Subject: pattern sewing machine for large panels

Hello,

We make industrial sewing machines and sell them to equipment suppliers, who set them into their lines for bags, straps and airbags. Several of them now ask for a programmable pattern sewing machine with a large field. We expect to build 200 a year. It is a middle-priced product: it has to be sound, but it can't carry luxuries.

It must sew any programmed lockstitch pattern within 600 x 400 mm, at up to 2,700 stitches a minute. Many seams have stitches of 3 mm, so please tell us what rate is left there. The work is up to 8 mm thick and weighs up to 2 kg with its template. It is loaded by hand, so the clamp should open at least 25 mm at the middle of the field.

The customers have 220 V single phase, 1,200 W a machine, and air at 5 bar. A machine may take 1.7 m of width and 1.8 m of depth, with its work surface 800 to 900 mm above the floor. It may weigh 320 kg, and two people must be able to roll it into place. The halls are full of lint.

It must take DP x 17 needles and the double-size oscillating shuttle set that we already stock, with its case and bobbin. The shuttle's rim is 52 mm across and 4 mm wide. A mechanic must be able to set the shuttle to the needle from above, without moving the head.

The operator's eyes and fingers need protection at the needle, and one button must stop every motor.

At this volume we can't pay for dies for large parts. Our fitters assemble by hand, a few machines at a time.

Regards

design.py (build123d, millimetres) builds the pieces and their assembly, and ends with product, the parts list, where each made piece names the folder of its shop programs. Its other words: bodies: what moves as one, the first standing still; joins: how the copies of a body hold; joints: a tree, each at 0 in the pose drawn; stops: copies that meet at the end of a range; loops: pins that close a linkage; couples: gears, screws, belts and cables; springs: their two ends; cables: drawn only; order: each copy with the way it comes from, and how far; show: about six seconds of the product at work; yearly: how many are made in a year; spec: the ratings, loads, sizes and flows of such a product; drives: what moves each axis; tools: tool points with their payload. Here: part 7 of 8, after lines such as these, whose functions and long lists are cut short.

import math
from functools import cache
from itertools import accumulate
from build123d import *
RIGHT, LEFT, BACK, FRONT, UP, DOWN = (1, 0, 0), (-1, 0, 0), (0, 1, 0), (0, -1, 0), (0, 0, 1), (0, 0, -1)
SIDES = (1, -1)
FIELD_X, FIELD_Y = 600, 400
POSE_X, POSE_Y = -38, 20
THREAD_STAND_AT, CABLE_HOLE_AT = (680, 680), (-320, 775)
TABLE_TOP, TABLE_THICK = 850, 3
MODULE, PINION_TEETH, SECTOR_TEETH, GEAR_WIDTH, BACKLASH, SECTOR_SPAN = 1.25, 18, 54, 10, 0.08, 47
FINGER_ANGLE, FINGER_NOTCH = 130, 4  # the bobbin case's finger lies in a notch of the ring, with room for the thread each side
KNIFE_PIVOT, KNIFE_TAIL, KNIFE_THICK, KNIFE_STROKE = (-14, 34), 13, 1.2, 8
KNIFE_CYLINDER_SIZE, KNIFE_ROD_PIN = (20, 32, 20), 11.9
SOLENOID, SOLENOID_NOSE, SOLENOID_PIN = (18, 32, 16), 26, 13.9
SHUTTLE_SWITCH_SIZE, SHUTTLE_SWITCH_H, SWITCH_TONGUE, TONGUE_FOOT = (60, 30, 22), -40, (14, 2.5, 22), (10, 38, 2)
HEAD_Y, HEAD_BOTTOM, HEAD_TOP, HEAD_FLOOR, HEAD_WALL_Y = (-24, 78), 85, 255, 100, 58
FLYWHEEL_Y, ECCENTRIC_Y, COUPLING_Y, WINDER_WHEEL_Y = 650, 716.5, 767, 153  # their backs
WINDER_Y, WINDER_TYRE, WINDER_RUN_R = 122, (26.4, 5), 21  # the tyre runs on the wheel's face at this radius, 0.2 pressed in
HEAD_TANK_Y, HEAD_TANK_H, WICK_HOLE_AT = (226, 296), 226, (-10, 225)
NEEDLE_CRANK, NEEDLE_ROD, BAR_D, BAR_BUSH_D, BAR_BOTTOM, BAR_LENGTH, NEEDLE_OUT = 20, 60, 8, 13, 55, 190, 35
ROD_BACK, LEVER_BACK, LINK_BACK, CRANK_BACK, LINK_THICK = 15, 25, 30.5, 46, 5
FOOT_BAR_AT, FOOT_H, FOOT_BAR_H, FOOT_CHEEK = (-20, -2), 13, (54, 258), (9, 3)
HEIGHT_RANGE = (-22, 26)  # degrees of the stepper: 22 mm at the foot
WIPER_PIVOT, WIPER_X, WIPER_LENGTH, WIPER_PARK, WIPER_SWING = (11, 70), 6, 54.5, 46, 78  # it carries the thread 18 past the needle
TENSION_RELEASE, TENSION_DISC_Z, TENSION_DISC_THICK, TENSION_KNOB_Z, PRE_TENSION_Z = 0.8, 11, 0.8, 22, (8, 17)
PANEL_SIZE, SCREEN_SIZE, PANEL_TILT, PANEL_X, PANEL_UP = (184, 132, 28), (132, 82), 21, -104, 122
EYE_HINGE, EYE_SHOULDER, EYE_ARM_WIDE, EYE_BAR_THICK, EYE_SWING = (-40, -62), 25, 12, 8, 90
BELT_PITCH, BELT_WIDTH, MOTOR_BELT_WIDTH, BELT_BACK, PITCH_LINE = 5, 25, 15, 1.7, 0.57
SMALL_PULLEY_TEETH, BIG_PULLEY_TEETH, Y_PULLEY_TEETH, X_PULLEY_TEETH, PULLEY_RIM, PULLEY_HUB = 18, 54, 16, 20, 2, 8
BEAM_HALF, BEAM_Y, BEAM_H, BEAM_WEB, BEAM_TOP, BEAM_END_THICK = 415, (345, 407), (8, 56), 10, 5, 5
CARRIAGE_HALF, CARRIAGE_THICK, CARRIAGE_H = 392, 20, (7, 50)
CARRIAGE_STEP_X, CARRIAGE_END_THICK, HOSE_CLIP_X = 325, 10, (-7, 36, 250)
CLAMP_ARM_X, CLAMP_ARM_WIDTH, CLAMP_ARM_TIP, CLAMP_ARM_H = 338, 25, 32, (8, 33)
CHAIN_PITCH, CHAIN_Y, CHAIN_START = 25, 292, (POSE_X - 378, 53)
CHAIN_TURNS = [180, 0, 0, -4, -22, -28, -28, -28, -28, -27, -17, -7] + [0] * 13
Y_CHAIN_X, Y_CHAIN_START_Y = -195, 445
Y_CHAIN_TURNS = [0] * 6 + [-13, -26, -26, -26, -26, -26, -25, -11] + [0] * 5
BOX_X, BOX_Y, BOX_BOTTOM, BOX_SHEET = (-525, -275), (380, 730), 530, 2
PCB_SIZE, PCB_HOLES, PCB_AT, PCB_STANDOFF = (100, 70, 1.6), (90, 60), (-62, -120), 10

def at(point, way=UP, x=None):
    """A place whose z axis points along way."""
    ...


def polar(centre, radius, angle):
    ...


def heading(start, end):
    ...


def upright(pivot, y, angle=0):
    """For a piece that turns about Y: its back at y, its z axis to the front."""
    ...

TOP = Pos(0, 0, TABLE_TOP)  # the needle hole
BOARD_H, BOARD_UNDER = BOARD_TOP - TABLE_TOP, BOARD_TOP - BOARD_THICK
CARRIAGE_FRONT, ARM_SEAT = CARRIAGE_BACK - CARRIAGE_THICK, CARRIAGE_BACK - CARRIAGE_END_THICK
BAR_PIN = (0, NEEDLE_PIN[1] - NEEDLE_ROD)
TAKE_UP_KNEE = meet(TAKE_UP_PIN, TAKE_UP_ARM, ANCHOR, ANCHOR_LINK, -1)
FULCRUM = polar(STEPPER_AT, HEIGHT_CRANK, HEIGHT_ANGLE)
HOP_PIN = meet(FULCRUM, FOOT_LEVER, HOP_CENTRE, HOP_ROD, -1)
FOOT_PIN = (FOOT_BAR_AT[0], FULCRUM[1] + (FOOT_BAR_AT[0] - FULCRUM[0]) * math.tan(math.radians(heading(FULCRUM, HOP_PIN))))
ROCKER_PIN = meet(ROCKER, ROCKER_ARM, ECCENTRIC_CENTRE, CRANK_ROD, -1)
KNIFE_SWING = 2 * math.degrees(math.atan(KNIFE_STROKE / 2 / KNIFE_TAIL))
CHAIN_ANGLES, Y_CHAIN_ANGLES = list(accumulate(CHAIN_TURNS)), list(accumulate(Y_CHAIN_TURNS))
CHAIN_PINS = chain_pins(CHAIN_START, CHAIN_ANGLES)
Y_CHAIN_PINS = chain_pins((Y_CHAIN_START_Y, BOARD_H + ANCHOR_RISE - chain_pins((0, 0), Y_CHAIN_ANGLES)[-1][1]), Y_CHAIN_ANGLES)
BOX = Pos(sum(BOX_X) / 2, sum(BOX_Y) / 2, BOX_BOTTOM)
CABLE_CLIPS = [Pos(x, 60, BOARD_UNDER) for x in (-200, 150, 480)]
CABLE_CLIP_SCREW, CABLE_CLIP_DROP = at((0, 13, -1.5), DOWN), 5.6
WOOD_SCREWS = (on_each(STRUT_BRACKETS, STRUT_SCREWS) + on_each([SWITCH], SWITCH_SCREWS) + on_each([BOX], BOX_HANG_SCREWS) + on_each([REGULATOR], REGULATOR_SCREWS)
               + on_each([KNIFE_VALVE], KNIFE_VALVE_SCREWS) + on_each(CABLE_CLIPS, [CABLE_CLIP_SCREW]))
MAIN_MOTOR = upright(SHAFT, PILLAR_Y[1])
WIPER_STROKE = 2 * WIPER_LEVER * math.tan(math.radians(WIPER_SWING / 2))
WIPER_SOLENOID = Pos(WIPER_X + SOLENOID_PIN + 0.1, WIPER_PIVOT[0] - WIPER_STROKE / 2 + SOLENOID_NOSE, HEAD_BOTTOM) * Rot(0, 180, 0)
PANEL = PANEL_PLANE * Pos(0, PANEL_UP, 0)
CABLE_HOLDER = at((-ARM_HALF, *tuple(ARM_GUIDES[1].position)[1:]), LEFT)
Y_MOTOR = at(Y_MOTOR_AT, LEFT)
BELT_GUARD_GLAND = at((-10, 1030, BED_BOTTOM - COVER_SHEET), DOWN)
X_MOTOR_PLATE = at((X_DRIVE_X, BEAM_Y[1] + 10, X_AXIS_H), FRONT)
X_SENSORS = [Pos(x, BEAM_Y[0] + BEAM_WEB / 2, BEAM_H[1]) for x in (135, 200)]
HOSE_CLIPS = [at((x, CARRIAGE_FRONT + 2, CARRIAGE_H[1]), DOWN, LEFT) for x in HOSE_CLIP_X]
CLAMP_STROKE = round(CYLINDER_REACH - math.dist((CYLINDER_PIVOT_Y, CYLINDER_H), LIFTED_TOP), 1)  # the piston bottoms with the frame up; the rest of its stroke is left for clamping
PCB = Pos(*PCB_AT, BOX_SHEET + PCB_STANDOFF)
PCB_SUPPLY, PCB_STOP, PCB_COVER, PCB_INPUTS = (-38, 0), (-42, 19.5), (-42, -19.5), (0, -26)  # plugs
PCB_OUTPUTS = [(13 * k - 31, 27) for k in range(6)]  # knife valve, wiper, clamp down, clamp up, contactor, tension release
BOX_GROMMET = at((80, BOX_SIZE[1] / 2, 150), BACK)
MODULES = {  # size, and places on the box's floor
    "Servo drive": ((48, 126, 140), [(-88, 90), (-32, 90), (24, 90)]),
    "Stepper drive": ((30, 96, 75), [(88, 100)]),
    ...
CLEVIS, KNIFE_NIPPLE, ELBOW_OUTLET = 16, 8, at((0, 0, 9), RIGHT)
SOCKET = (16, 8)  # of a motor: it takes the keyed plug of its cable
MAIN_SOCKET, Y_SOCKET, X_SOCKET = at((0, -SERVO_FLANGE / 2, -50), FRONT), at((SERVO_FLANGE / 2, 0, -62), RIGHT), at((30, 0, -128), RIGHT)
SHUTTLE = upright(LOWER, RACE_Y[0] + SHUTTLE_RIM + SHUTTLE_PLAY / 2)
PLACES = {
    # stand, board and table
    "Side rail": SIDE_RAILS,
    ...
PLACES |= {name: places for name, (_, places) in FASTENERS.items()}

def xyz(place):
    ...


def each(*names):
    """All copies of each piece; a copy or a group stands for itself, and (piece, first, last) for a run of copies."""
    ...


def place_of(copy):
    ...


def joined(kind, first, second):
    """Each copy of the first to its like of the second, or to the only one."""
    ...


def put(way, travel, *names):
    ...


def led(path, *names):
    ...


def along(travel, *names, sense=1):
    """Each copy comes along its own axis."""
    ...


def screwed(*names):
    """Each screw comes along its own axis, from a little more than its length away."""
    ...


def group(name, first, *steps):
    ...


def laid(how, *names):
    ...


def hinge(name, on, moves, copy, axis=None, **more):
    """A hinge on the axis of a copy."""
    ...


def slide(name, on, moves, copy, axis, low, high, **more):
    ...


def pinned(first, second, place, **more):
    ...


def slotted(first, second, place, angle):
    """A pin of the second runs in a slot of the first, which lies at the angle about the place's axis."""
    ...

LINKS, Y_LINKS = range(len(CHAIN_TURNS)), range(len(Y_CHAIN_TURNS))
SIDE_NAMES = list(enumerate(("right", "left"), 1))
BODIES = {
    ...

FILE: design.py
    "lower shaft": each("Lower shaft", ("Lower collar", 1, 2), ("Lower collar screw", 1, 2), "Pinion", "Pinion pin", "Driver", "Driver pin",
                        "Shuttle"),  # the driver only pushes the shuttle to and fro
    "bobbin case": each("Bobbin case", "Bobbin"),
    "hop rod": each("Hop rod"),
    "foot lever": each("Foot lever", "Hop pin"),
    "height crank": each("Height crank", "Height screw", "Fulcrum pin", "Stepper rotor"),
    "foot bar": each("Foot bar", "Foot bracket", "Foot bracket screw", "Foot pin", "Foot", "Foot screw"),
    "knife": each("Moving knife"),
    "knife rod": each("Knife rod"),
    "wiper": each("Wiper"),
    "wiper plunger": each("Plunger"),
    "y rotor": each("Y servo rotor", "Small pulley", ("Pulley screw", 1, 2)),
    "cross shaft": each("Cross shaft", "Cross inner ring", "Pulley spacer", "Key", "Big key", "Big pulley", "Y pulley", ("Pulley screw", 3, 5)),
    **{f"{side} idler": each(f"Idler-{k}") for k, side in SIDE_NAMES},
    "y carriage": each("Beam", "Y block", "Saddle", "Saddle screw", "Y clamp", "Y clamp screw", "Y jaw", "Y jaw screw", "Y bar", "Y bar bolt", "Beam bolt", "Cross plate",
                       "Cross plate screw", "Beam end", "Beam end screw", "Idler cover", "Idler cover screw", "X rail", "X rail screw", "X motor plate", "X plate washer", "X plate screw", "Geared servo", "X motor screw", "Idler pin", "X belt",
                       "Buffer", "Y striker", "Y striker screw", ("Home sensor", 2, 3), ("Sensor screw", 2, 3), "Chain holder", "Chain nut", "Chain holder screw", "Chain anchor-1", "Chain anchor screw",
                       "Y chain bracket", "Y bracket screw"),
    "x pulley": each("Gearbox shaft", "X pulley", "Pulley screw-6"),
    "x idler": each("X idler"),
    "x carriage": each("Carriage", "X block", "X block screw", "Tongue", "Tongue screw", "Tongue dowel", "X jaw", "X jaw screw", "Sensor flag", "Flag screw", "End block", "Chain bracket", "End block screw", "Valve",
                       "Valve coil", "Valve screw", "Air tee", "Air tee screw", "Feed plate", "Feed plate screw", "Right clamp arm", "Left clamp arm", "Clamp arm bolt", "Cylinder pin",
                       "Frame hinge", "Frame hinge pin", "Frame hinge washer", "Frame hinge screw", "X striker", "X striker screw", "Hose clip", "Hose clip screw"),
    **{f"{side} lever": [f"{name}-{k}" for name in ("Lift crank", "Lift pivot", "Lift pin", "Clevis pin")] for k, side in SIDE_NAMES},
    **{f"{side} cylinder": each(f"Cylinder-{k}", ("Air elbow", 2 * k - 1, 2 * k)) for k, side in SIDE_NAMES},
    **{f"{side} piston": [f"Piston rod-{k}"] for k, side in SIDE_NAMES},
    "clamp frame": each("Frame", "Side bar", "Side bar screw", "Rear bar", "Rear bar screw", "Lift fork", "Fork screw"),
    **{f"chain {k}": [f"Chain link-{k + 1}"] for k in LINKS},
    **{f"y chain {k}": [f"Chain link-{len(LINKS) + k + 1}"] for k in Y_LINKS},
}

JOINS = [
    *[[rail, side, "weld"] for rail in each("Cross rail") for side in each("Side rail")],
    *joined("weld", "Post", ["Side rail-1", "Side rail-1", "Cross rail", "Side rail-2", "Side rail-2", "Cross rail"]),
    *[[f"Post-{k}", f"Tie bar-{2 - k % 2}", "weld"] for k in (3, 4, 7, 8)],
    *[[f"Post-{k}", f"Upper rail-{1 + k // 5}", "weld"] for k in (1, 2, 5, 6)],
    *[join for name in ("Rail cap", "Foot bush", "Caster plate") for join in joined("weld", name, "Side rail")],
    *joined("weld", "Riser", ["Bearer"] * 4),
    *joined("weld", "Bearer sleeve", ["Bearer"] * 2),
    *joined("weld", "Table side tube", "Table front tube"),
    *joined("weld", "Outrigger", "Table side tube"),
    *joined("weld", "Table post", ["Table side tube-1", "Table side tube-1", "Outrigger-1", "Table side tube-2", "Table side tube-2", "Outrigger-2"]),
    *joined("glue", "Edge band", "Board"),
    *joined("glue", "Bed pad", "Board"),
    *joined("glue", "Screen", "Panel"),
    *[join for bearing, seat in (("Lower bush", "Hanger"), ("Rocker bearing", "Gear bracket"), ("Pinion bearing", "Gear bracket"), ("Big end bearing", "Crank rod"), ("Small end bearing", "Crank rod"),
                                 ("Needle rod bearing", "Needle rod"), ("Take-up bearing", "Take-up")) for join in joined("press", bearing, seat)],
    *[join for name in ("Hinge pin", "Arm dowel", "Hanger dowel", "Cross bearing") for join in joined("press", name, "Bed")],
    *[join for name in ("Front bearing", "Rear bearing", "Bar bush", "Top bush") for join in joined("press", name, "Arm")],
    *joined("press", "Middle bearing", "Pedestal"),
    # the inner rings are push fits, set with retaining compound
    *[join for name in ("Front inner ring", "Middle inner ring", "Rear inner ring") for join in joined("press", name, "Upper shaft")],
    *joined("press", "Cross inner ring", "Cross shaft"),
    *joined("press", "Plug", ["Top bush", "Arm", "Arm", "Face plate", "Lid", "Lid"]),
    *[join for name in ("Pinion pin", "Driver pin") for join in joined("press", name, "Lower shaft")],
    *[join for name in ("Box nut", "Small box nut") for join in joined("press", name, "Box tray")],
    *joined("press", "Cover nut", ["Right cover", "Left cover"]),
    *joined("press", "Chain nut", "Chain holder"),
    *[join for pin, eye in (("Rod pin", "Sector"), ("Knee pin", "Take-up"), ("Foot pin", "Foot bracket"), ("Fulcrum pin", "Height crank"), ("Hop pin", "Foot lever"), ("Thread pin", "Lid"),
                            ("Bar clamp", "Slide block"), ("Idler pin", "Beam"), ("Cylinder pin", ["Right clamp arm", "Left clamp arm"]), ("Clevis pin", "Lift crank"), ("Lift pivot", "Lift crank"),
                            ("Lift pin", "Lift crank"), ("Frame hinge pin", "Frame hinge"), ("Tongue dowel", "Carriage"), ("Eye stop pin", "Eye bracket"),
                            ("Needle hole guide", "Needle plate")) for join in joined("press", pin, eye)],
    *joined("snap", "Grommet", "Box tray"),
    *joined("snap", "Switch tongue", "Shuttle switch"),
    *joined("press", "Switch tongue nut", "Shuttle cover"),
    *joined("press", "Shuttle cover pin", "Bed"),
]

Y_RANGE, X_RANGE = (-FIELD_Y / 2 - POSE_Y, FIELD_Y / 2 - POSE_Y), (-FIELD_X / 2 - POSE_X, FIELD_X / 2 - POSE_X)
FOOT_UP, FOOT_DOWN = {"foot height": 0}, {"foot height": -12}
Y_PULLEY_TURN, X_PULLEY_TURN = (360 / (teeth * BELT_PITCH) for teeth in (Y_PULLEY_TEETH, X_PULLEY_TEETH))  # degrees a millimetre
JOINTS = [
    hinge("sew", "frame", "upper shaft", "Upper shaft-1", BACK, after=FOOT_DOWN),
    hinge("needle rod", "upper shaft", "needle rod", "Needle rod-1"),
    slide("needle", "frame", "needle bar", "Bar bush-1", UP, -2 * NEEDLE_CRANK, 0),
    hinge("take-up", "upper shaft", "take-up", "Take-up-1"),
    hinge("anchor link", "frame", "anchor link", "Anchor link-1"),
    hinge("crank rod", "upper shaft", "crank rod", "Crank rod-1"),
    hinge("sector", "frame", "sector", "Sector-1"),
    hinge("shuttle", "frame", "lower shaft", "Pinion-1"),
    hinge("bobbin case", "lower shaft", "bobbin case", "Bobbin case-1"),
    hinge("winder", "frame", "winder", "Winder spindle-1"),
    slide("release", "frame", "tension disc", "Tension disc-1", RIGHT, 0, TENSION_RELEASE),
    hinge("eye guard", "frame", "eye guard", "Shoulder screw-1", range=[-EYE_SWING, 0], holds_by=["Eye arm washer-1", "Eye arm-1"]),
    hinge("hop rod", "upper shaft", "hop rod", "Hop rod-1"),
    hinge("foot height", "frame", "height crank", "Height crank-1", FRONT, range=HEIGHT_RANGE),
    hinge("foot lever", "height crank", "foot lever", "Foot lever-1"),
    slide("foot", "frame", "foot bar", "Bar bush-2", UP, 0.5 - FOOT_H, FOOT_H + 1),
    slide("trim", "frame", "knife rod", "Knife rod-1", BACK, 0, KNIFE_STROKE),
    hinge("knife", "frame", "knife", "Moving knife-1"),
    slide("wipe", "frame", "wiper plunger", "Plunger-1", BACK, 0, round(WIPER_STROKE, 2)),
    hinge("wiper", "frame", "wiper", "Wiper-1"),
    slide("y", "frame", "y carriage", "Y block-1", BACK, *Y_RANGE, after={f"y chain {k}": 0 for k in (0, 1, 2)}),  # the first links lie against their back stops
    hinge("cross shaft", "frame", "cross shaft", "Y pulley-1", RIGHT),
    hinge("y rotor", "frame", "y rotor", "Small pulley-1", RIGHT),
    *[hinge(f"{side} idler", "frame", f"{side} idler", f"Idler-{k}", RIGHT) for k, side in SIDE_NAMES],
    slide("x", "y carriage", "x carriage", "X block-1", RIGHT, *X_RANGE, after={f"chain {k}": 0 for k in range(1, 5)}),  # the first links lie against their back stops
    hinge("x pulley", "y carriage", "x pulley", "X pulley-1"),
    hinge("x idler", "y carriage", "x idler", "X idler-1"),
    *[hinge(f"{side} cylinder", "x carriage", f"{side} cylinder", f"Cylinder pin-{k}") for k, side in SIDE_NAMES],
    slide("clamp", "right cylinder", "right piston", "Piston rod-1", BACK, 0, CLAMP_STROKE),
    slide("left piston", "left cylinder", "left piston", "Piston rod-2", BACK, 0, CLAMP_STROKE + 1),
    *[hinge(f"{side} lever", "x carriage", f"{side} lever", f"Lift pivot-{k}") for k, side in SIDE_NAMES],
    hinge("clamp frame", "x carriage", "clamp frame", "Frame hinge pin-1"),
    hinge("chain 0", "x carriage", "chain 0", "Chain link-1", limp=True, range=[-115, 30]),
    *[hinge(f"chain {k}", f"chain {k - 1}", f"chain {k}", f"Chain link-{k + 1}", limp=True, range=[-45 - CHAIN_TURNS[k], 15 - CHAIN_TURNS[k]]) for k in LINKS[1:]],
    *[hinge(f"y chain {k}", f"y chain {k - 1}" if k else "y carriage", f"y chain {k}", f"Chain link-{len(LINKS) + k + 1}", limp=True, range=[-45 - Y_CHAIN_TURNS[k], 15 - Y_CHAIN_TURNS[k]]) for k in Y_LINKS],
]

LOOPS = [
    pinned("needle rod", "needle bar", TOP * upright(BAR_PIN, ROD_BACK - 3)),
    pinned("take-up", "anchor link", TOP * upright(TAKE_UP_KNEE, LEVER_BACK)),
    pinned("crank rod", "sector", TOP * upright(ROCKER_PIN, ECCENTRIC_Y - 5)),
    pinned("hop rod", "foot lever", TOP * upright(HOP_PIN, CRANK_BACK)),
    slotted("frame", "bobbin case", TOP * SHUTTLE * Pos(*polar((0, 0), 25, FINGER_ANGLE), 5.5), FINGER_ANGLE),
    slotted("foot lever", "foot bar", TOP * upright(FOOT_PIN, CRANK_BACK - 2), heading(FULCRUM, HOP_PIN)),
    slotted("knife", "knife rod", place_of("Knife rod-1") * Pos(0, -SOLENOID_NOSE, KNIFE_ROD_PIN - 0.5), KNIFE_SWING / 2),
    slotted("wiper", "wiper plunger", at(xyz(place_of("Plunger-1") * Pos(0, -SOLENOID_NOSE, SOLENOID_PIN - 0.5)), RIGHT), 90 + WIPER_SWING / 2),
    *[pinned(f"{side} piston", f"{side} lever", place_of(f"Clevis pin-{k}") * Pos(0, 0, CLEVIS / 2)) for k, side in SIDE_NAMES],
    *[slotted("clamp frame", f"{side} lever", place_of(f"Lift pin-{k}") * Pos(0, 0, 6), 0) for k, side in SIDE_NAMES],
    pinned(f"chain {LINKS[-1]}", "y carriage", place_of("Chain anchor-1")),
    pinned(f"y chain {Y_LINKS[-1]}", "frame", place_of("Chain anchor-2")),
]

COUPLES = [
    {"follows": "shuttle", "drive": "sector", "ratio": -SECTOR_TEETH / PINION_TEETH, "between": ["Pinion-1", "Sector-1"]},
    {"follows": "winder", "drive": "sew", "ratio": round(-2 * WINDER_RUN_R / WINDER_TYRE[0], 2), "between": ["Winder tyre-1", "Winder wheel-1"], "friction": True},
    {"follows": "cross shaft", "drive": "y", "ratio": -Y_PULLEY_TURN, "between": ["Y pulley-1", "Y clamp-1"], "belt": "Y belt-1"},
    {"follows": "y rotor", "drive": "cross shaft", "between": ["Small pulley-1", "Big pulley-1"], "belt": "Motor belt-1"},
    *[{"follows": f"{side} idler", "drive": "cross shaft", "between": [f"Idler-{k}", f"Y pulley-{k}"], "belt": f"Y belt-{k}"} for k, side in SIDE_NAMES],
    {"follows": "x pulley", "drive": "x", "ratio": X_PULLEY_TURN, "between": ["X pulley-1", "Tongue-1"], "belt": "X belt-1"},
    {"follows": "x idler", "drive": "x pulley", "between": ["X idler-1", "X pulley-1"], "belt": "X belt-1"},
]

# Y: 2.39 N m (7.16 peak), 3:1, on pulleys of 12.7 radius. X: 1.27 N m (3.82 peak), 3:1, on one of 15.9. Both at 3,000 rpm and 90%.
# Clamp: bore 20 at 5 bar; each side pulls with 130 N to lift, and pushes with 157 N, which is 80 N at the middle of the frame. Knife: bore 16 at 5 bar, less its spring.
# The frame moves while the needle is out of the work, and the controller slows down for long stitches. Y moves 33 kg with work and rotor:
# on a long seam, at its rated force, 0.7 at 2,700 a minute and 3 at 1,300; for a few stitches, 1.4 at 2,700 and 3 at 1,900.
DRIVES = [
    {"joint": "sew", "by": ["Servo-1", "Servo rotor-1"], "rated": 2.39, "peak": 7.16, "speed": 16200},
    {"joint": "y", "by": ["Y servo-1", "Y servo rotor-1"], "rated": 505, "peak": 1515, "speed": 1330},
    {"joint": "x", "by": ["Geared servo-1", "Gearbox shaft-1"], "rated": 215, "peak": 645, "speed": 1660},
    {"joint": "foot height", "by": ["Stepper-1", "Stepper rotor-1"], "rated": 1.1, "peak": 1.4, "speed": 900},
    {"joint": "clamp", "by": ["Cylinder-1", "Piston rod-1"], "rated": 130, "peak": 157, "speed": 100},
    {"joint": "trim", "by": ["Knife cylinder-1", "Knife rod-1"], "rated": 70, "peak": 77, "speed": 300},
    {"joint": "wipe", "by": ["Solenoid-1", "Plunger-1"], "rated": 6, "peak": 15, "speed": 300},
    {"joint": "release", "by": ["Tensioner-1", "Tension disc-1"], "rated": 20, "peak": 30, "speed": 100},
]

STAND_ORDER = [
    {"put": each("Side rail")},
    *put(UP, 60, "Cross rail"), *along(20, "Rail cap"), *put(UP, 60, "Foot bush"), *put(DOWN, 20, "Caster plate"),
    *put(UP, 60, "Post"), *put(UP, 450, "Tie bar"), *put(UP, 120, "Upper rail"),
    *[step for kind in ("Caster", "Brake caster") for k in (1, 2) for step in put(DOWN, 20, f"{kind} fork-{k}", f"{kind} wheel-{k}")],
    *along(10, "Caster washer"), *screwed("Caster screw"),
    *put(DOWN, 20, "Foot washer"), *put(DOWN, 20, "Foot nut"),
    *[step for k in range(1, 5) for step in put(DOWN, 70, f"Foot base-{k}", f"Foot stud-{k}")],
    *[step for k in (1, 2) for step in group(f"bearer {k}", f"Bearer-{k}", put(DOWN, 20, *[f"Riser-{k + n}" for n in (0, 2, 4, 6)]), put(UP, 45, f"Bearer sleeve-{k}", f"Bearer sleeve-{k + 2}")) + put(UP, 200, f"@bearer {k}")],
    *along(10, "Riser washer"), *screwed("Riser bolt"), *along(10, "Earth lug-2"), *screwed("Earth screw-2"),
    *group("board", "Board", laid("wound", "Edge band"), put(UP, 10, "Bed pad")), *put(UP, 40, "@board"),
    *put(UP, 10, ("Board washer", 1, 4)), *screwed("Board bolt"), *led([[0, 0, -25], [0, -900, 0]], ("Board washer", 5, 8)), *led([[0, 0, -25], [0, -900, 0]], "Board nut"),
    *put(UP, 20, "Hinge block"), *screwed("Hinge screw"),
    *group("table frame", "Table front tube", put(UP, 40, "Table side tube"), put(UP, 40, "Outrigger"), put(DOWN, 20, "Table post")), *put(UP, 40, "@table frame"),
    *put(DOWN, 10, ("Board washer", 9, 14)), *screwed("Table post bolt"),
    *put(DOWN, 20, "Switch", "Off key", "On key"), *put(DOWN, 20, "Regulator", "Knife valve", "Cable clip"),
    *group("control box", "Box tray", along(5, "Box nut", "Small box nut"), put(UP, 200, *MODULES), put(UP, 10, "Earth lug-1"), screwed("Module screw", "Earth screw-1"), put(UP, 10, "Board spacer"), put(UP, 200, "Output board"),
           screwed("Output board screw"), put(UP, 90, "Fan"), screwed("Fan screw"), put(BACK, 12, "Grommet"), put(FRONT, 30, "Gland-1", "Pedal socket", "Mains inlet"),
           along(14, "Gland nut-1", "Gland nut-3"), screwed("Inlet screw"), along(20, "Box panel"), screwed("Box panel screw")),
    *put(DOWN, 40, "@control box"), *screwed(("Wood screw", 5, len(WOOD_SCREWS))),
]

BED_ORDER = [
    *put(UP, 40, "Hanger dowel"),
    *[step for k in (1, 2) for step in group(f"hanger {k}", f"Hanger-{k}", put(FRONT, 25, f"Lower bush-{k}")) + put(UP, 60, f"@hanger {k}")],
    *group("crank rod", "Crank rod", put(FRONT, 15, "Big end bearing", "Small end bearing")),
    *group("sector", "Sector", put(FRONT, 15, "@crank rod"), put(FRONT, 28, "Rod pin"), put(FRONT, 15, "Eccentric")),
    *group("gears", "Gear bracket", put(FRONT, 20, "Pinion bearing", "Rocker bearing-1"), put(BACK, 20, "Rocker bearing-2"), put(FRONT, 55, "@sector"), put(BACK, 15, "Lower collar-3"),
           screwed("Lower collar screw-3"), put(FRONT, 30, "Pinion")),
    *put(UP, 70, "@gears"), *put(UP, 60, ("Lower collar", 1, 2)), *put(FRONT, 80, "Race"),
    *group("lower shaft", "Lower shaft", put(FRONT, 15, "Driver"), along(25, "Driver pin")), *put(FRONT, 800, "@lower shaft"),
    *screwed("Hanger bolt", ("Lower collar screw", 1, 2)), *along(40, "Pinion pin"),
    *put(FRONT, 60, "Shuttle", "Bobbin case", "Bobbin"), *put(FRONT, 60, "Race ring"), *screwed("Race screw"),
    *put(UP, 30, "Knife cylinder", "Knife rod"), *screwed("Knife cylinder screw"),
    *put(UP, 20, "Arm dowel", "Earth lug-3"), *screwed("Earth screw-3"),
    *put(LEFT, 40, "Shuttle switch"), *screwed("Shuttle switch screw"), *put(FRONT, 25, "Shuttle cover pin"),
]

ARM_ORDER = [
    *group("arm", "Arm", put(FRONT, 110, "Front bearing", "Front inner ring"), put(BACK, 120, "Rear bearing", "Rear inner ring"), put(DOWN, 25, "Bar bush"),
           led([[-11, 0, 0], [0, 0, 200]], "Oil tank"), along(26, "Guide pin", "Oil gauge"), put(DOWN, 10, "Wiper post"), screwed("Wiper post screw")),
    *put(UP, 280, "@arm"), *put(DOWN, 85, "Arm bolt"),
    *[step for k in (1, 2) for step in group(f"pedestal {k}", f"Pedestal-{k}", put(FRONT, 15, f"Middle bearing-{k}", f"Middle inner ring-{k}")) + put(UP, 80, f"@pedestal {k}")],
    *put(FRONT, 90, "Anchor stud"), *led([[0, 8, 0], [0, 0, 90]], "Shaft collar"), *put(UP, 90, "Winder wheel", "Flywheel"),
    *group("upper shaft", "Upper shaft", put(FRONT, 30, "Crank"), screwed("Crank screw"), put(BACK, 720, "Hop rod"), put(BACK, 720, "Crank spacer")), *put(FRONT, 780, "@upper shaft"),
    *screwed("Pedestal bolt"),  # the shaft has drawn the pedestals into line
    *put(BACK, 70, "Coupling"), *put(BACK, 45, "Servo", "Servo rotor"), *screwed("Main motor screw"), *along(60, "Shaft screw", "Coupling screw"),
    *put(FRONT, 60, "Anchor link"), *put(FRONT, 55, "Anchor washer"), *put(FRONT, 90, "Anchor screw"),
    *group("take-up", "Take-up", put(BACK, 12, "Take-up bearing")), *put(RIGHT, 70, "@take-up"), *put(FRONT, 60, "Knee pin"), *put(FRONT, 70, "Crank pin"), *put(UP, 50, "Crank pin screw"),

    *group("stepper", "Stepper bracket", put(FRONT, 30, "Stepper", "Stepper rotor"), screwed("Stepper screw"), put(BACK, 20, "Height crank"), screwed("Height screw"),
           put(BACK, 15, "Fulcrum pin"), put(BACK, 10, "Foot lever"), put(BACK, 12, "Home sensor-4"), screwed("Sensor screw-4")),
    *put(LEFT, 80, "@stepper"), *screwed("Stepper bracket screw"), *put(FRONT, 80, "Hop pin"), *put(FRONT, 60, "Bar guide"), *led([[0, 0, -26], [-150, 0, 0]], "Guide bolt-1"), *led([[0, 0, -26], [150, 0, 0]], "Guide bolt-2"),
    *group("foot bracket", "Foot bracket", put(BACK, 15, "Foot pin")), *put(FRONT, 75, "@foot bracket"),
    *group("needle rod", "Needle rod", put(FRONT, 12, "Needle rod bearing"), put(FRONT, 20, "Bar clamp"), put(BACK, 15, "Slide block")), *put(FRONT, 55, "@needle rod"),
    *put(UP, 75, "Top bush"), *put(UP, 205, "Needle bar"), *put(UP, 125, "Foot spring"), *put(UP, 215, "Foot bar"),
    *group("foot adjuster", "Foot adjuster", put(DOWN, 30, "Adjuster nut")), *put(UP, 30, "@foot adjuster"),
    *put(FRONT, 25, "Bar screw", "Foot bracket screw"),
    *group("lid", "Lid", put(DOWN, 15, "Head oil tank"), screwed("Head tank screw"), put(UP, 45, "Winder", "Winder spindle", "Winder tyre"), screwed("Winder screw")),
    *put(UP, 30, "@lid"), *screwed("Lid screw"), *put(FRONT, 20, "Face plate"), *screwed("Face screw"),
    *group("side cover", "Side cover", put(LEFT, 35, "Stop button"), put(RIGHT, 70, "Button nut")), *put(LEFT, 70, "@side cover"), *put(LEFT, 80, "Side cover screw"),
    *put(BACK, 20, "Cover spacer"), *put(BACK, 150, "Motor cover"), *screwed("Motor cover screw"), *along(30, "Hand wheel"), *screwed("Hand wheel screw"),
    *along(12, "Plug", "Thread pin", "Thread sensor", "Guide plate", "Thread hook", "Head terminal", "Cable holder"), *screwed("Guide plate screw", "Thread hook screw", "Terminal screw"), *along(22, "Cable holder screw"),
    *[step for k, nut in enumerate(("Pre-tension nut", "Winder tension nut", "Pre-tension knob"), 1) for step in along(12, f"Pre-tensioner-{k}", f"Pre-tension spring-{k}", nut)],
    *put(RIGHT, 28, "Tensioner", "Check spring", "Inner tension disc", "Tension disc", "Tension spring", "Tension knob"), *put(RIGHT, 60, "Take-up guard"), *screwed("Guard screw"),
]

Y_DRIVE_ORDER = [
    *put(UP, 20, "Y rail"), *screwed("Y rail screw"), *put(BACK, 380, "Y block"), *put(UP, 12, "Home sensor-1", "Stop block"), *screwed("Sensor screw-1", "Stop block screw"),
    *group("y motor", "Motor bracket", put(RIGHT, 45, "Y servo", "Y servo rotor"), screwed("Y motor screw"), put(LEFT, 35, "Small pulley"), screwed(("Pulley screw", 1, 2))),
    *put(UP, 70, "@y motor"), *put(UP, 10, ("Slot washer", 1, 4)), *screwed("Motor bracket screw"), *put(UP, 70, "Big pulley"), *laid("wound", "Motor belt"),
    *group("cross shaft", "Cross shaft", along(6, "Big key")), *put(RIGHT, 280, "@cross shaft"),
    *[step for k, way in ((1, RIGHT), (2, LEFT)) for step in put(way, 60, f"Cross bearing-{k}", f"Cross inner ring-{k}")],
    *along(50, "Pulley spacer"), *along(6, "Key"), *along(45, "Y pulley"), *screwed(("Pulley screw", 3, 5)),
    *along(10, "Idler plate"), *along(10, ("Slot washer", 5, 8)), *screwed("Idler plate screw"),
    *along(10, "Idler stud"), *along(50, "Idler"), *along(10, "Idler washer"), *screwed("Idler screw"), *laid("wound", "Y belt"),
    *put(UP, 20, "Saddle"), *screwed("Saddle screw"), *put(UP, 50, "Y striker"), *screwed("Y striker screw"), *along(10, ("Buffer", 1, 4)),
    *put(UP, 50, "Y clamp"), *screwed("Y clamp screw"),
    *[step for k, side in enumerate(SIDES, 1) for step in put((side, 0, 0), 45, f"Y jaw-{k}")], *screwed("Y jaw screw"),
    *group("belt guard", "Belt guard", put(DOWN, 12, "Gland-2"), along(12, "Gland nut-2")), *put(DOWN, 20, "@belt guard"), *screwed("Belt guard screw"),
]

X_UNIT_ORDER = [
    *put(DOWN, 50, "X idler"), *put(FRONT, 65, "Idler pin"), *led([[0, -2, 0], [0, 0, -50]], "X pulley"),
    *group("x motor", "X motor plate", put(BACK, 45, "Geared servo", "Gearbox shaft"), screwed("X motor screw")), *put(BACK, 35, "@x motor"), *along(10, "X plate washer"),
    *screwed("X plate screw", "Pulley screw-6"),
    *put(FRONT, 20, "X rail"), *screwed("X rail screw"), *put(RIGHT, 580, "X block"), *along(12, ("Home sensor", 2, 3)), *screwed(("Sensor screw", 2, 3)),
    *group("carriage", "Carriage", put(FRONT, 20, "Right clamp arm", "Left clamp arm"), screwed("Clamp arm bolt"),
           put(FRONT, 20, "Valve", "Valve coil"), screwed("Valve screw"), put(UP, 20, "Air tee", "Sensor flag", "Hose clip"), screwed("Air tee screw", "Flag screw", "Hose clip screw"),
           put(BACK, 10, "X striker"), screwed("X striker screw"),
           *[group(f"lift crank {k}", f"Lift crank-{k}", along(12, f"Lift pin-{k}", sense=-1)) + put(UP, 30, f"@lift crank {k}") for k in (1, 2)], along(35, "Lift pivot"),
           *[put(UP, 30, f"Cylinder-{k}", f"Piston rod-{k}") for k in (1, 2)], along(30, "Cylinder pin", "Clevis pin"), along(10, "Air elbow"),
           put(UP, 60, "End block", "Chain bracket"), screwed("End block screw")),
    *put(FRONT, 30, "@carriage"), *screwed("X block screw"),
    *put(DOWN, 30, "X jaw"), *laid("threaded", "X belt"), *put(DOWN, 25, "Tongue"), *put(DOWN, 15, "Tongue dowel"), *screwed("Tongue screw", "X jaw screw"),
    *put(UP, 10, "Idler cover"), *screwed("Idler cover screw"),
    *[step for k, side in enumerate(SIDES, 1) for step in group(f"beam end {k}", f"Beam end-{k}", along(10, f"Buffer-{k + 4}")) + put((side, 0, 0), 15, f"@beam end {k}")], *screwed("Beam end screw"),
]

ORDER = [
    *STAND_ORDER,
    *group("head", "Bed", BED_ORDER, Y_DRIVE_ORDER, ARM_ORDER), *put(UP, 100, "@head"),
    *along(40, "Hinge pin"),
    *led([[-5, 0, 0], [0, 0, 900]], "Gas spring"), *screwed("Strut screw"), *put(DOWN, 30, "Strut bracket"), *screwed(("Wood screw", 1, 4), "Strut bolt"), *along(15, "Strut nut"),
    *put(FRONT, 1000, "Table"), *screwed("Table screw"),
    *group("needle plate", "Needle plate", put(UP, 5, "Needle hole guide"), put(DOWN, 5, "Fixed knife"), screwed("Fixed knife screw"), put(DOWN, 5, "Moving knife"), put(DOWN, 5, "Knife washer"), put(DOWN, 5, "Knife sleeve"), screwed("Knife screw")),
    *led([[0, 0, 12], [0, -120, 0]], "@needle plate"), *screwed("Plate screw"),
    *group("x unit", "Beam", X_UNIT_ORDER), *put(LEFT, 1150, "@x unit"),
    *put(UP, 60, "Y bar"), *screwed("Y bar bolt", "Beam bolt"), *put(RIGHT, 240, "Cross plate"), *screwed("Cross plate screw"),
    *put(FRONT, 800, "Feed plate"), *screwed("Feed plate screw"),
    *group("clamp frame", "Frame", put(UP, 20, "Side bar", "Rear bar"), screwed("Side bar screw", "Rear bar screw"), put(UP, 10, "Lift fork"), screwed("Fork screw")), *put(FRONT, 750, "@clamp frame"),
    *[step for k, side in enumerate(SIDES, 1) for step in group(f"frame hinge {k}", f"Frame hinge-{k}", along(20, f"Frame hinge pin-{k}")) + led([[-side * 15, 0, 0], [0, 0, 80]], f"@frame hinge {k}")],
    *along(10, "Frame hinge washer"), *screwed("Frame hinge screw"),
    *group("chain holder", "Chain holder", along(5, "Chain nut")), *put(LEFT, 100, "@chain holder"), *screwed("Chain holder screw"), *put(UP, 25, "Chain anchor-1"), *screwed("Chain anchor screw"),
    *group("right cover", "Right cover", along(5, ("Cover nut", 1, 4))), *group("left cover", "Left cover", along(5, ("Cover nut", 5, 8))),
    *along(20, "Standoff"), *put(RIGHT, 80, "@right cover"), *put(LEFT, 80, "@left cover"), *screwed("Standoff screw"), *put(BACK, 520, "Cover top"), *screwed("Cover screw"),
    *put(BACK, 20, "Y chain bracket"), *put(UP, 25, "Chain anchor-2"), *screwed("Y bracket screw"), *led([[0, 0, 22], [0, -40, 0]], "Y anchor screw"), *laid("opened", "Chain link"),
    *put(RIGHT, 60, "Wiper"), *put(RIGHT, 60, "Wiper sleeve"), *screwed("Wiper screw"),
    *put(RIGHT, 40, "Solenoid", "Plunger"), *screwed("Solenoid screw"),
    *led([[0, 0, -12], [0, -60, 0]], "Bar thread guide"), *led([[0, 0, -12], [0, -60, 0]], "Needle"), *screwed("Needle screw"), *put(FRONT, 50, "Foot"), *screwed("Foot screw"),
    *led([[0, 0, -2], [0, -80, 0]], "Finger guard"), *screwed("Finger guard screw"),
    *group("eye guard", "Eye bracket", put(UP, 15, "Eye stop pin"), put(UP, 15, "Eye arm"), put(UP, 5, "Eye arm washer"), put(UP, 40, "Shoulder screw"),
           put(FRONT, 10, "Eye guard"), put(FRONT, 10, "Eye clamp"), screwed("Eye guard screw")),
    *led([[0, 0, -2], [0, -120, 0]], "@eye guard"), *screwed("Eye bracket screw"),
    *group("shuttle cover", "Shuttle cover", along(5, "Switch tongue nut"), put(BACK, 10, "Switch tongue"), screwed("Switch tongue screw")), *led([[0, -60, 0], [0, 0, -300]], "@shuttle cover"),
    *group("panel", "Panel bracket", along(20, "Panel", "Screen"), screwed("Panel screw")), *put(UP, 40, "@panel"), *screwed("Panel bracket screw"),
]


def cable(d, *way, finish="black rubber"):
    """Through points (x, y, h) on the frame, or (x, y, h, body)."""
    points = [Vector(x, y, TABLE_TOP + h) for x, y, h, *_ in way]
    legs = [after - before for before, after in zip(points, points[1:])]
    headings = [(first + second).normalized() for first, second in zip(legs[:1] + legs, legs + legs[-1:])]
    rounded = lambda vector: [round(value, 2) for value in vector]
    return {"d": d, "finish": finish, "through": [[(*step[3:], "frame")[0], rounded(point), rounded(heading)] for step, point, heading in zip(way, points, headings)]}


def on(body, *points):
    return [(*point, body) for point in points]


def in_box(x, y, z):
    return BOX.position.X + x, BOX.position.Y + y, BOX_BOTTOM + z - TABLE_TOP


def terminal(name, number=1, along_it=0, above=0):
    """A place on the terminal strip of a unit in the box."""
    (_, _, high), places = MODULES[name]
    x, y = places[number - 1]
    return in_box(x, y + along_it, BOX_SHEET + high + above)


def lead(name, number=1, along_it=0):
    return [terminal(name, number, along_it), terminal(name, number, along_it, 22)]


def sweep_of(start, heading, toward, radius, angle=90):
    """The points of a cable's bend."""
    return [tuple(Vector(start) + (Vector(heading) * math.sin(turn) + Vector(toward).normalized() * (1 - math.cos(turn))) * radius) for turn in map(math.radians, range(0, angle + 1, 15))]


def thick_lead(name, number, along_it, toward):
    """Up from a terminal, and over."""
    return sweep_of(terminal(name, number, along_it), UP, toward, CABLE_BEND)


def pad_lead(x, y):
    """From a terminal block of the output board."""
    return [in_box(PCB_AT[0] + x, PCB_AT[1] + y, PCB.position.Z + z) for z in (PCB_SIZE[2], 40)]


def out_of_box(lane, through_board=True):
    """Through the grommet, and up through the board: lane 0 is the middle, the others lie round it."""
    dx, dz = polar((0, 0), 11.5 * (lane > 0), 45 * lane)
    x, y, h = in_box(*BOX_GROMMET.position)
    way = [(x + dx, y + past, h + dz) for past in (-16, -4, 8)]
    rise = [*sweep_of(way[-1], BACK, UP, CABLE_HOLE_AT[1] - dz - way[-1][1])[2::2], *[(x + dx, CABLE_HOLE_AT[1] - dz, top) for top in (BOARD_UNDER - TABLE_TOP + 5, BOARD_H + 2)]]
    return way + rise * through_board


def through_holder(h):
    """On the left side of the arm."""
    x, y, _ = CABLE_HOLDER.position
    return [(x - 10.5, y + past, h) for past in (30, 0, -30)]


def to_head_terminal(h):
    return [(-268, 767, h - 145), (-118, 688, h - 22), (-62, 558, h), *through_holder(h), (-51, 150, h), (-51, 122, h)]


def lug_end(number, past=0):
    """Where a wire leaves an earth lug."""
    x, y, z = (PLACES["Earth lug"][number - 1] * Pos(0, -12 - past, 1.5 + past / 3)).position
    return x, y, z - TABLE_TOP


def through_chain(offset):
    middles = [polar(pin, CHAIN_PITCH / 2, angle) for pin, angle in zip(CHAIN_PINS, CHAIN_ANGLES)]
    return [(x, CHAIN_Y + offset, h, f"chain {k}") for k, (x, h) in enumerate(middles)][:0:-1]


def through_y_chain(across, inward):
    """From the hole in the board, round to the end link, and through the Y chain; the cable lies so far off the chain's middle."""
    y, h = Y_CHAIN_PINS[-1]
    turn = [(*polar((Y_CHAIN_X - 32, y - 45), 32 + across, angle), h + inward) for angle in range(180, 361, 45)]
    middles = [polar(polar(pin, CHAIN_PITCH / 2, angle), inward, angle - 90) for pin, angle in zip(Y_CHAIN_PINS, Y_CHAIN_ANGLES)]
    return [(-300 - across, 745, inward - 58), (turn[0][0], 600, h + inward), *turn, *[(Y_CHAIN_X + across, *middle, f"y chain {k}") for k, middle in enumerate(middles)][::-1]]


def to_carriage(offset, across, inward, y_end, h_end):
    """Through the Y chain, over the left Y bar, through the X chain and along the top of the carriage."""
    x, y = Y_CHAIN_X + across, CHAIN_Y + offset
    rise = (x, 436, 38 - inward), (x + 2, 422 + inward, 60), (x + 22, 404 - offset, 92), (-122 - offset, 384 - offset, 101), (-88 - offset, 350, 102), *sweep_of((-100, y, 104), RIGHT, BACK, 22 - offset)[::-2], (-116, y, 104)
    return [*through_y_chain(across, inward), *on("y carriage", *rise), *through_chain(offset),
            *on("x carriage", (CHAIN_START[0] - 13, y, 68), (CHAIN_START[0] + 6, y + 12, 77), (POSE_X - 330, 318 + offset / 2, 72), (POSE_X - 290, y_end + 4, h_end + 4), *[(POSE_X + x, y_end, h_end) for x in (-250, *HOSE_CLIP_X[:2])])]


def x_sensor_lead(k, lane):
    """From the controller, through the Y chain and along the back of the beam."""
    x, across = X_SENSORS[k].position.X, 5.4 + 3.2 * k
    return cable(3, *lead("Controller", 1, -30 + 8 * k), in_box(56 + 6 * k, 50, 170), *out_of_box(lane), *through_y_chain(across, 2),
                 *on("y carriage", (Y_CHAIN_X + across, 434, 29), (Y_CHAIN_X + across + 6, 422, 17), (-150, 418, 26 - 4 * k), (-116, 418, 44 - 4 * k), (60, 418, 44 - 4 * k), (x - 10, 418, 46), (x, 412, 60), (x, 385, 62), (x, BEAM_Y[0] + 13, 61)))


def plugged(motor, socket, toward, angle=90):
    """The last bend of a motor's cable."""
    plug = motor * socket * Pos(0, 0, SOCKET[1])
    return sweep_of(plug.position, plug.z_axis.direction, toward, CABLE_BEND, angle)[::-1]


def air_line(*way):
    return cable(4, *on("x carriage", *way))


def cylinder_hose(side, k, start):
    """From a fitting on the carriage, round the root of a clamp arm, to the rear (0) or front (1) elbow of its cylinder."""
    x, elbow = POSE_X + side * CLAMP_ARM_X, PLACES["Air elbow"][1 - side + k] * ELBOW_OUTLET
    over = (x - side * 50, 310 + 2 * k, 62 + 4 * k), (x - side * 4, 314 + k, 64 + 4 * k), (x + side * 15, 308, 65 + 4 * k), *[(x + side * 20, 285, 69)] * k
    plug = [tuple((elbow * Pos(0, 0, past)).position - TOP.position) for past in (24, 14)]
    return cable(4, *on("x carriage", *start, *over), *on(f"{'right' if side > 0 else 'left'} cylinder", *plug))


# The electrics; a cable holds all the cores of what it feeds
# 220 V, 6 A: inlet, filter and fuse, power switch, then the 24 V supply and, through the contactor, the three servo drives.
# 24 V, 6.5 A, from that supply: controller 0.5 A, panel 0.3 A, output board 2 A, fan 0.1 A and, through the contactor's third pole, stepper drive 3 A.
# Main, Y and X motor with their encoders: servo drives 1, 2 and 3 (17 A peak), each by one hybrid cable of 4 x 1.0 and 3 pairs. No axis has a brake.
# Stepper: stepper drive. Controller inputs: the Y home sensor, the X home and limit sensors, pedal socket, pressure switch and, through the head's
# terminal block, the thread sensor and the foot's home sensor. X homes to the right, Y to the front, the foot upward.
# Output board: knife valve, wiper solenoid, both coils of the clamp valve, contactor coil, tension solenoid. The stop button has its own cable to the
# board and lies in the supply of all six: it drops the contactor, and with it the four motors, and every coil. The clamp then stays where it is.
# The shuttle cover's switch has its own cable to the board, which puts it in series with the stop button.
# Earth: inlet, lug in the box, lug on the stand, lug on the bed. The table is screwed to the bed; each motor has the earth core of its cable.
# One cable of four cores runs to the power switch and back, from the contactor's terminals.
# Air at 5 bar: regulator with pressure switch, then the clamp valve and both its cylinders, and the knife valve and its cylinder.
# Oil: three wicks from the pillar's tank to the big end, the gears and, with a tail into each hanger of the lower shaft, the race. Five from the lid's tank to the hop rod,
# the crank pin, the anchor link, the needle bar and the foot bar.
CABLE_BEND = 28  # over three diameters of the thickest cable
EARTH_WIRE, AIR_HOSE, WICK = "#7aa62a plastic", "#2a6fd0 plastic", "#ece6d2 plastic"
CLIP_Y, CLIP_H = CABLE_CLIPS[0].position.Y, BOARD_UNDER - TABLE_TOP - CABLE_CLIP_DROP
HOSE_Y, HOSE_H, PORT_Y = HOSE_CLIPS[0].position.Y, CARRIAGE_H[1] + CABLE_CLIP_DROP, CARRIAGE_FRONT - 13
TO_HEAD = [(x, y, WICK_HOLE_AT[1]) for x, y in ((WICK_HOLE_AT[0], HEAD_TANK_Y[0]), (WICK_HOLE_AT[0], 100), (WICK_HOLE_AT[0], HEAD_WALL_Y - 2))]
CABLES = [
    cable(3, in_box(-62, -151, 100), in_box(-62, -125, 96), *lead("Mains filter", 1, -12)[::-1], finish="brown plastic"),
    cable(2.5, in_box(-70, -151, 100), in_box(-80, -120, 90), in_box(-105, -70, 40), lug_end(1), finish=EARTH_WIRE),
    cable(4, *lead("Mains filter", 1, 12), in_box(-30, -60, 125), in_box(55, -104, 128), *lead("Contactor", 1, 20)[::-1]),
    cable(8, *sweep_of(terminal("Contactor"), UP, (-2, 1, 0), 50, 75)[::2], in_box(46, -110, 128), *sweep_of(in_box(-10, -158, 140), BACK, (5, 0, -1), 48, 75)[::-2], in_box(-10, -205, 140), (-406, 300, -186), (-390, 200, -186),
          (-320, 80, -150), *[(clip.position.X + past, CLIP_Y, CLIP_H) for clip in CABLE_CLIPS for past in (-30, 0, 30)], (600, 58, -142), (646, 36, -147), (660, -4, -149)),
    cable(4, *lead("Contactor", 1, 12), in_box(88, -85, 120), *lead("Power supply", 1, -30)[::-1]),
    *[cable(4, *lead("Contactor", 1, -12), in_box(60, -60, 150), in_box(x + 6, 0, 164), *lead("Servo drive", k, -48)[::-1]) for k, (x, _) in enumerate(MODULES["Servo drive"][1], 1)],
    cable(3, *lead("Power supply", 1, 30), in_box(100, -60, 128), *lead("Contactor", 1, 6)[::-1]),
    cable(3, *lead("Contactor", 1, -6), in_box(104, -60, 136), in_box(96, 35, 126), *lead("Stepper drive", 1, -30)[::-1]),
    cable(3, *lead("Power supply", 1, 10), in_box(56, -30, 126), *lead("Controller", 1, 45)[::-1]),
    cable(3, *lead("Power supply", 1, -10), in_box(30, -75, 135), in_box(-50, -100, 90), *pad_lead(*PCB_SUPPLY)[::-1]),
    cable(4, *lead("Controller", 1, -45), in_box(-10, -135, 110), *pad_lead(*PCB_INPUTS)[::-1]),
    *[cable(4, *lead("Controller", 1, 10 * k), in_box(x + 10, 10, 170), *lead("Servo drive", k, -25)[::-1]) for k, (x, _) in enumerate(MODULES["Servo drive"][1], 1)],
    cable(3, *lead("Controller", 1, 54), in_box(56, 20, 130), *lead("Stepper drive", 1, -10)[::-1]),
    cable(3, *pad_lead(*PCB_OUTPUTS[4]), in_box(10, -110, 128), in_box(70, -135, 112), *lead("Contactor", 1, -17)[::-1]),
    cable(3, *pad_lead(*PCB_OUTPUTS[1]), in_box(-46, -24, 168), in_box(60, 110, 180), *out_of_box(2.5), *to_head_terminal(209)),
    cable(3, *pad_lead(*PCB_OUTPUTS[5]), in_box(-22, -24, 172), in_box(56, 110, 172), *out_of_box(5.35), *to_head_terminal(220)),
    cable(3, *pad_lead(*PCB_STOP), in_box(-84, -24, 164), in_box(52, 110, 160), *out_of_box(6.62), *to_head_terminal(203)[:-2], (-60, 150, 203), (-66, 90, 203), (-68, 64, 202), (-68, 54, 202), (-70, 44, 209), (-82, 37, 209)),
    cable(3, *lead("Controller", 1, -18), in_box(72, 40, 166), *out_of_box(1.5), *to_head_terminal(215)),
    cable(3, *lead("Power supply", 1, -38), in_box(50, -105, 132), in_box(18, -150, 126), in_box(31, -165, 118)),
    cable(3, *lead("Controller", 1, -54), in_box(0, -140, 120), in_box(-10, -148, 104), in_box(-10, -161, 100)),
    cable(8, *thick_lead("Servo drive", 1, 20, RIGHT), in_box(0, 110, 170), in_box(44, 114, 164), in_box(72, 132, 154), *out_of_box(0), (-290, 800, 30), (-190, 830, 122), (-110, 830, 136), (-68, 830, 130), *plugged(MAIN_MOTOR, MAIN_SOCKET, LEFT, 105)),
    cable(8, *thick_lead("Servo drive", 2, 10, RIGHT), in_box(36, 104, 164), in_box(70, 126, 146), *out_of_box(6, False), (-308, 766, -183), (-280, 784, -186), (-220, 806, -190), (-170, 920, -186), (-100, 990, -176),
          *sweep_of(BELT_GUARD_GLAND.position - (0, 0, 40), DOWN, (-2, -1, 0), 45)[::-2], *sweep_of(BELT_GUARD_GLAND.position + (0, 0, 10), UP, (1, -1, 0), 40, 45), *plugged(Y_MOTOR, Y_SOCKET, (-2, 0, -1), 45)),
    cable(8, *thick_lead("Servo drive", 3, -20, (2, 3, 0)), in_box(54, 116, 166), in_box(66, 140, 155), *out_of_box(4), *through_y_chain(-6.5, 0),
          *on("y carriage", (-202, 437, 38), (-206, 424, 56), (-226, 422, 77), (-260, 444, 76), (-284, 484, 56), *plugged(X_MOTOR_PLATE, X_SOCKET, (0, -2, 1)))),
    cable(8, *lead("Stepper drive", 1, 10), in_box(88, 115, 124), in_box(88, 133, 150), *out_of_box(1), (-270, 770, 60), (-120, 690, 180), (-62, 560, 196), *through_holder(196), (-56, 200, 196), (-72, 90, 195), (-72, 56, 196), (-75, 33, 199), (-79, 16, 191), (-80, 6, 186), (-80, -2, 186)),
    cable(3, (-52, 86, 213), (-62, 76, 200), (-65, 64, 192), (-65, 54, 192), (-66, 44, 188), (-71, 39, 186)),
    cable(3, (-49, 106, 204), (-49, 104, 176), (-46, 84, 130), (-45, 58, 115), (-41, 44, 115), (-36, 36, 115), (-29, 33, 115), (-19, 33, 107), (0, 34, 103), (20, 33, 104), (24, 14, 120), (22, 6, 138), (20, 4, 147.5)),
    cable(3, (-49, 112, 204), (-49, 112, 180), (-50, 110, 130), (-20, 100, 100), (WIPER_SOLENOID.position.X, 92, 87), (WIPER_SOLENOID.position.X, WIPER_SOLENOID.position.Y + SOLENOID[1], 76)),
    cable(3, (-49, 118, 204), (-49, 118, 180), (-48, 116, 128), (20, 104, 112), (48, 84, 106), (50, 50, 104), (46, 38, 104)),
    cable(5, *sweep_of(terminal("Controller", 1, -10), UP, (1, 4, 0), CABLE_BEND, 60), in_box(60, 40, 166), *out_of_box(2), (-266, 764, 70), (-116, 686, 196), (-62, 556, 224), *through_holder(226), (-53, 240, 228), (-52, 170, 246), (-38, 128, 264), (-14, 88, 276),
          (-22, 50, 292), (-28, 18, 302), tuple((PANEL * Pos(72, -PANEL_SIZE[1] / 2 + 1, 10)).position)),
    cable(3, *pad_lead(*PCB_OUTPUTS[0]), in_box(-60, -20, 165), in_box(40, 110, 176), *out_of_box(3, False), (-400, 762, -175), (-570, 750, -190), (-617, 738, -192)),
    cable(3, *lead("Controller", 1, -25), in_box(66, 40, 150), *out_of_box(5), (-316, 740, -60), (-282, 420, -70), (-250, 342, -70), (-190, 338, -68), (-110, 420, -45), (-68, 458, -17), (-61, 476, -13),
          (-59, 500, -13), (-52, 513, -15)),
    cable(2.5, lug_end(1), in_box(-100, -44, 60), in_box(-60, 4, 156), in_box(50, 120, 164), *out_of_box(7, False), (-345, 790, -184), lug_end(2, 12), lug_end(2), finish=EARTH_WIRE),
    cable(2.5, lug_end(2), lug_end(2, 10), (-335, 795, -170), *out_of_box(7)[-3:], (-318, 745, -76), (-286, 420, -78), (-252, 338, -76), (-190, 334, -74), (-108, 416, -52),
          (-64, 456, -22), (-57, 476, -17), (-56, 501, -17), lug_end(3, 10), lug_end(3), finish=EARTH_WIRE),
    *[cable(3, *pad_lead(*PCB_OUTPUTS[2 + k]), in_box(-30 + 8 * k, -20, 160), in_box(60 + 6 * k, 100, 160), *out_of_box(lane), *to_carriage(3 + 4 * k, 5.4 + 3.2 * k, -2, HOSE_Y - 1.5 + 3 * k, HOSE_H + 7.5),
            *on("x carriage", (POSE_X + 210, HOSE_Y - 1.5 + 3 * k, 66), (POSE_X + 230 + 12 * k, PORT_Y + 3, 54), (POSE_X + 236 + 12 * k, PORT_Y, 38))) for k, lane in enumerate((8, 4.65))],
    x_sensor_lead(0, 3.35),
    x_sensor_lead(1, 7.45),
    cable(3, *pad_lead(*PCB_COVER), in_box(-92, -24, 170), in_box(46, 110, 168), *out_of_box(0.36), (-308, 740, -68), (-291, 420, -74), (-275, 300, -76), (-190, 140, -78), (-100, 85, -62),
          (-68, 48, -44), (-61, 22, SHUTTLE_SWITCH_H)),
    cable(3, *lead("Controller", 1, -35), in_box(50, 60, 176), *out_of_box(6, False)[:1], in_box(74, 200, 146), (-420, 770, -160), (-580, 756, -150), (-598, 700, -160), (-624, 660, -172), (-630, 640, -178)),
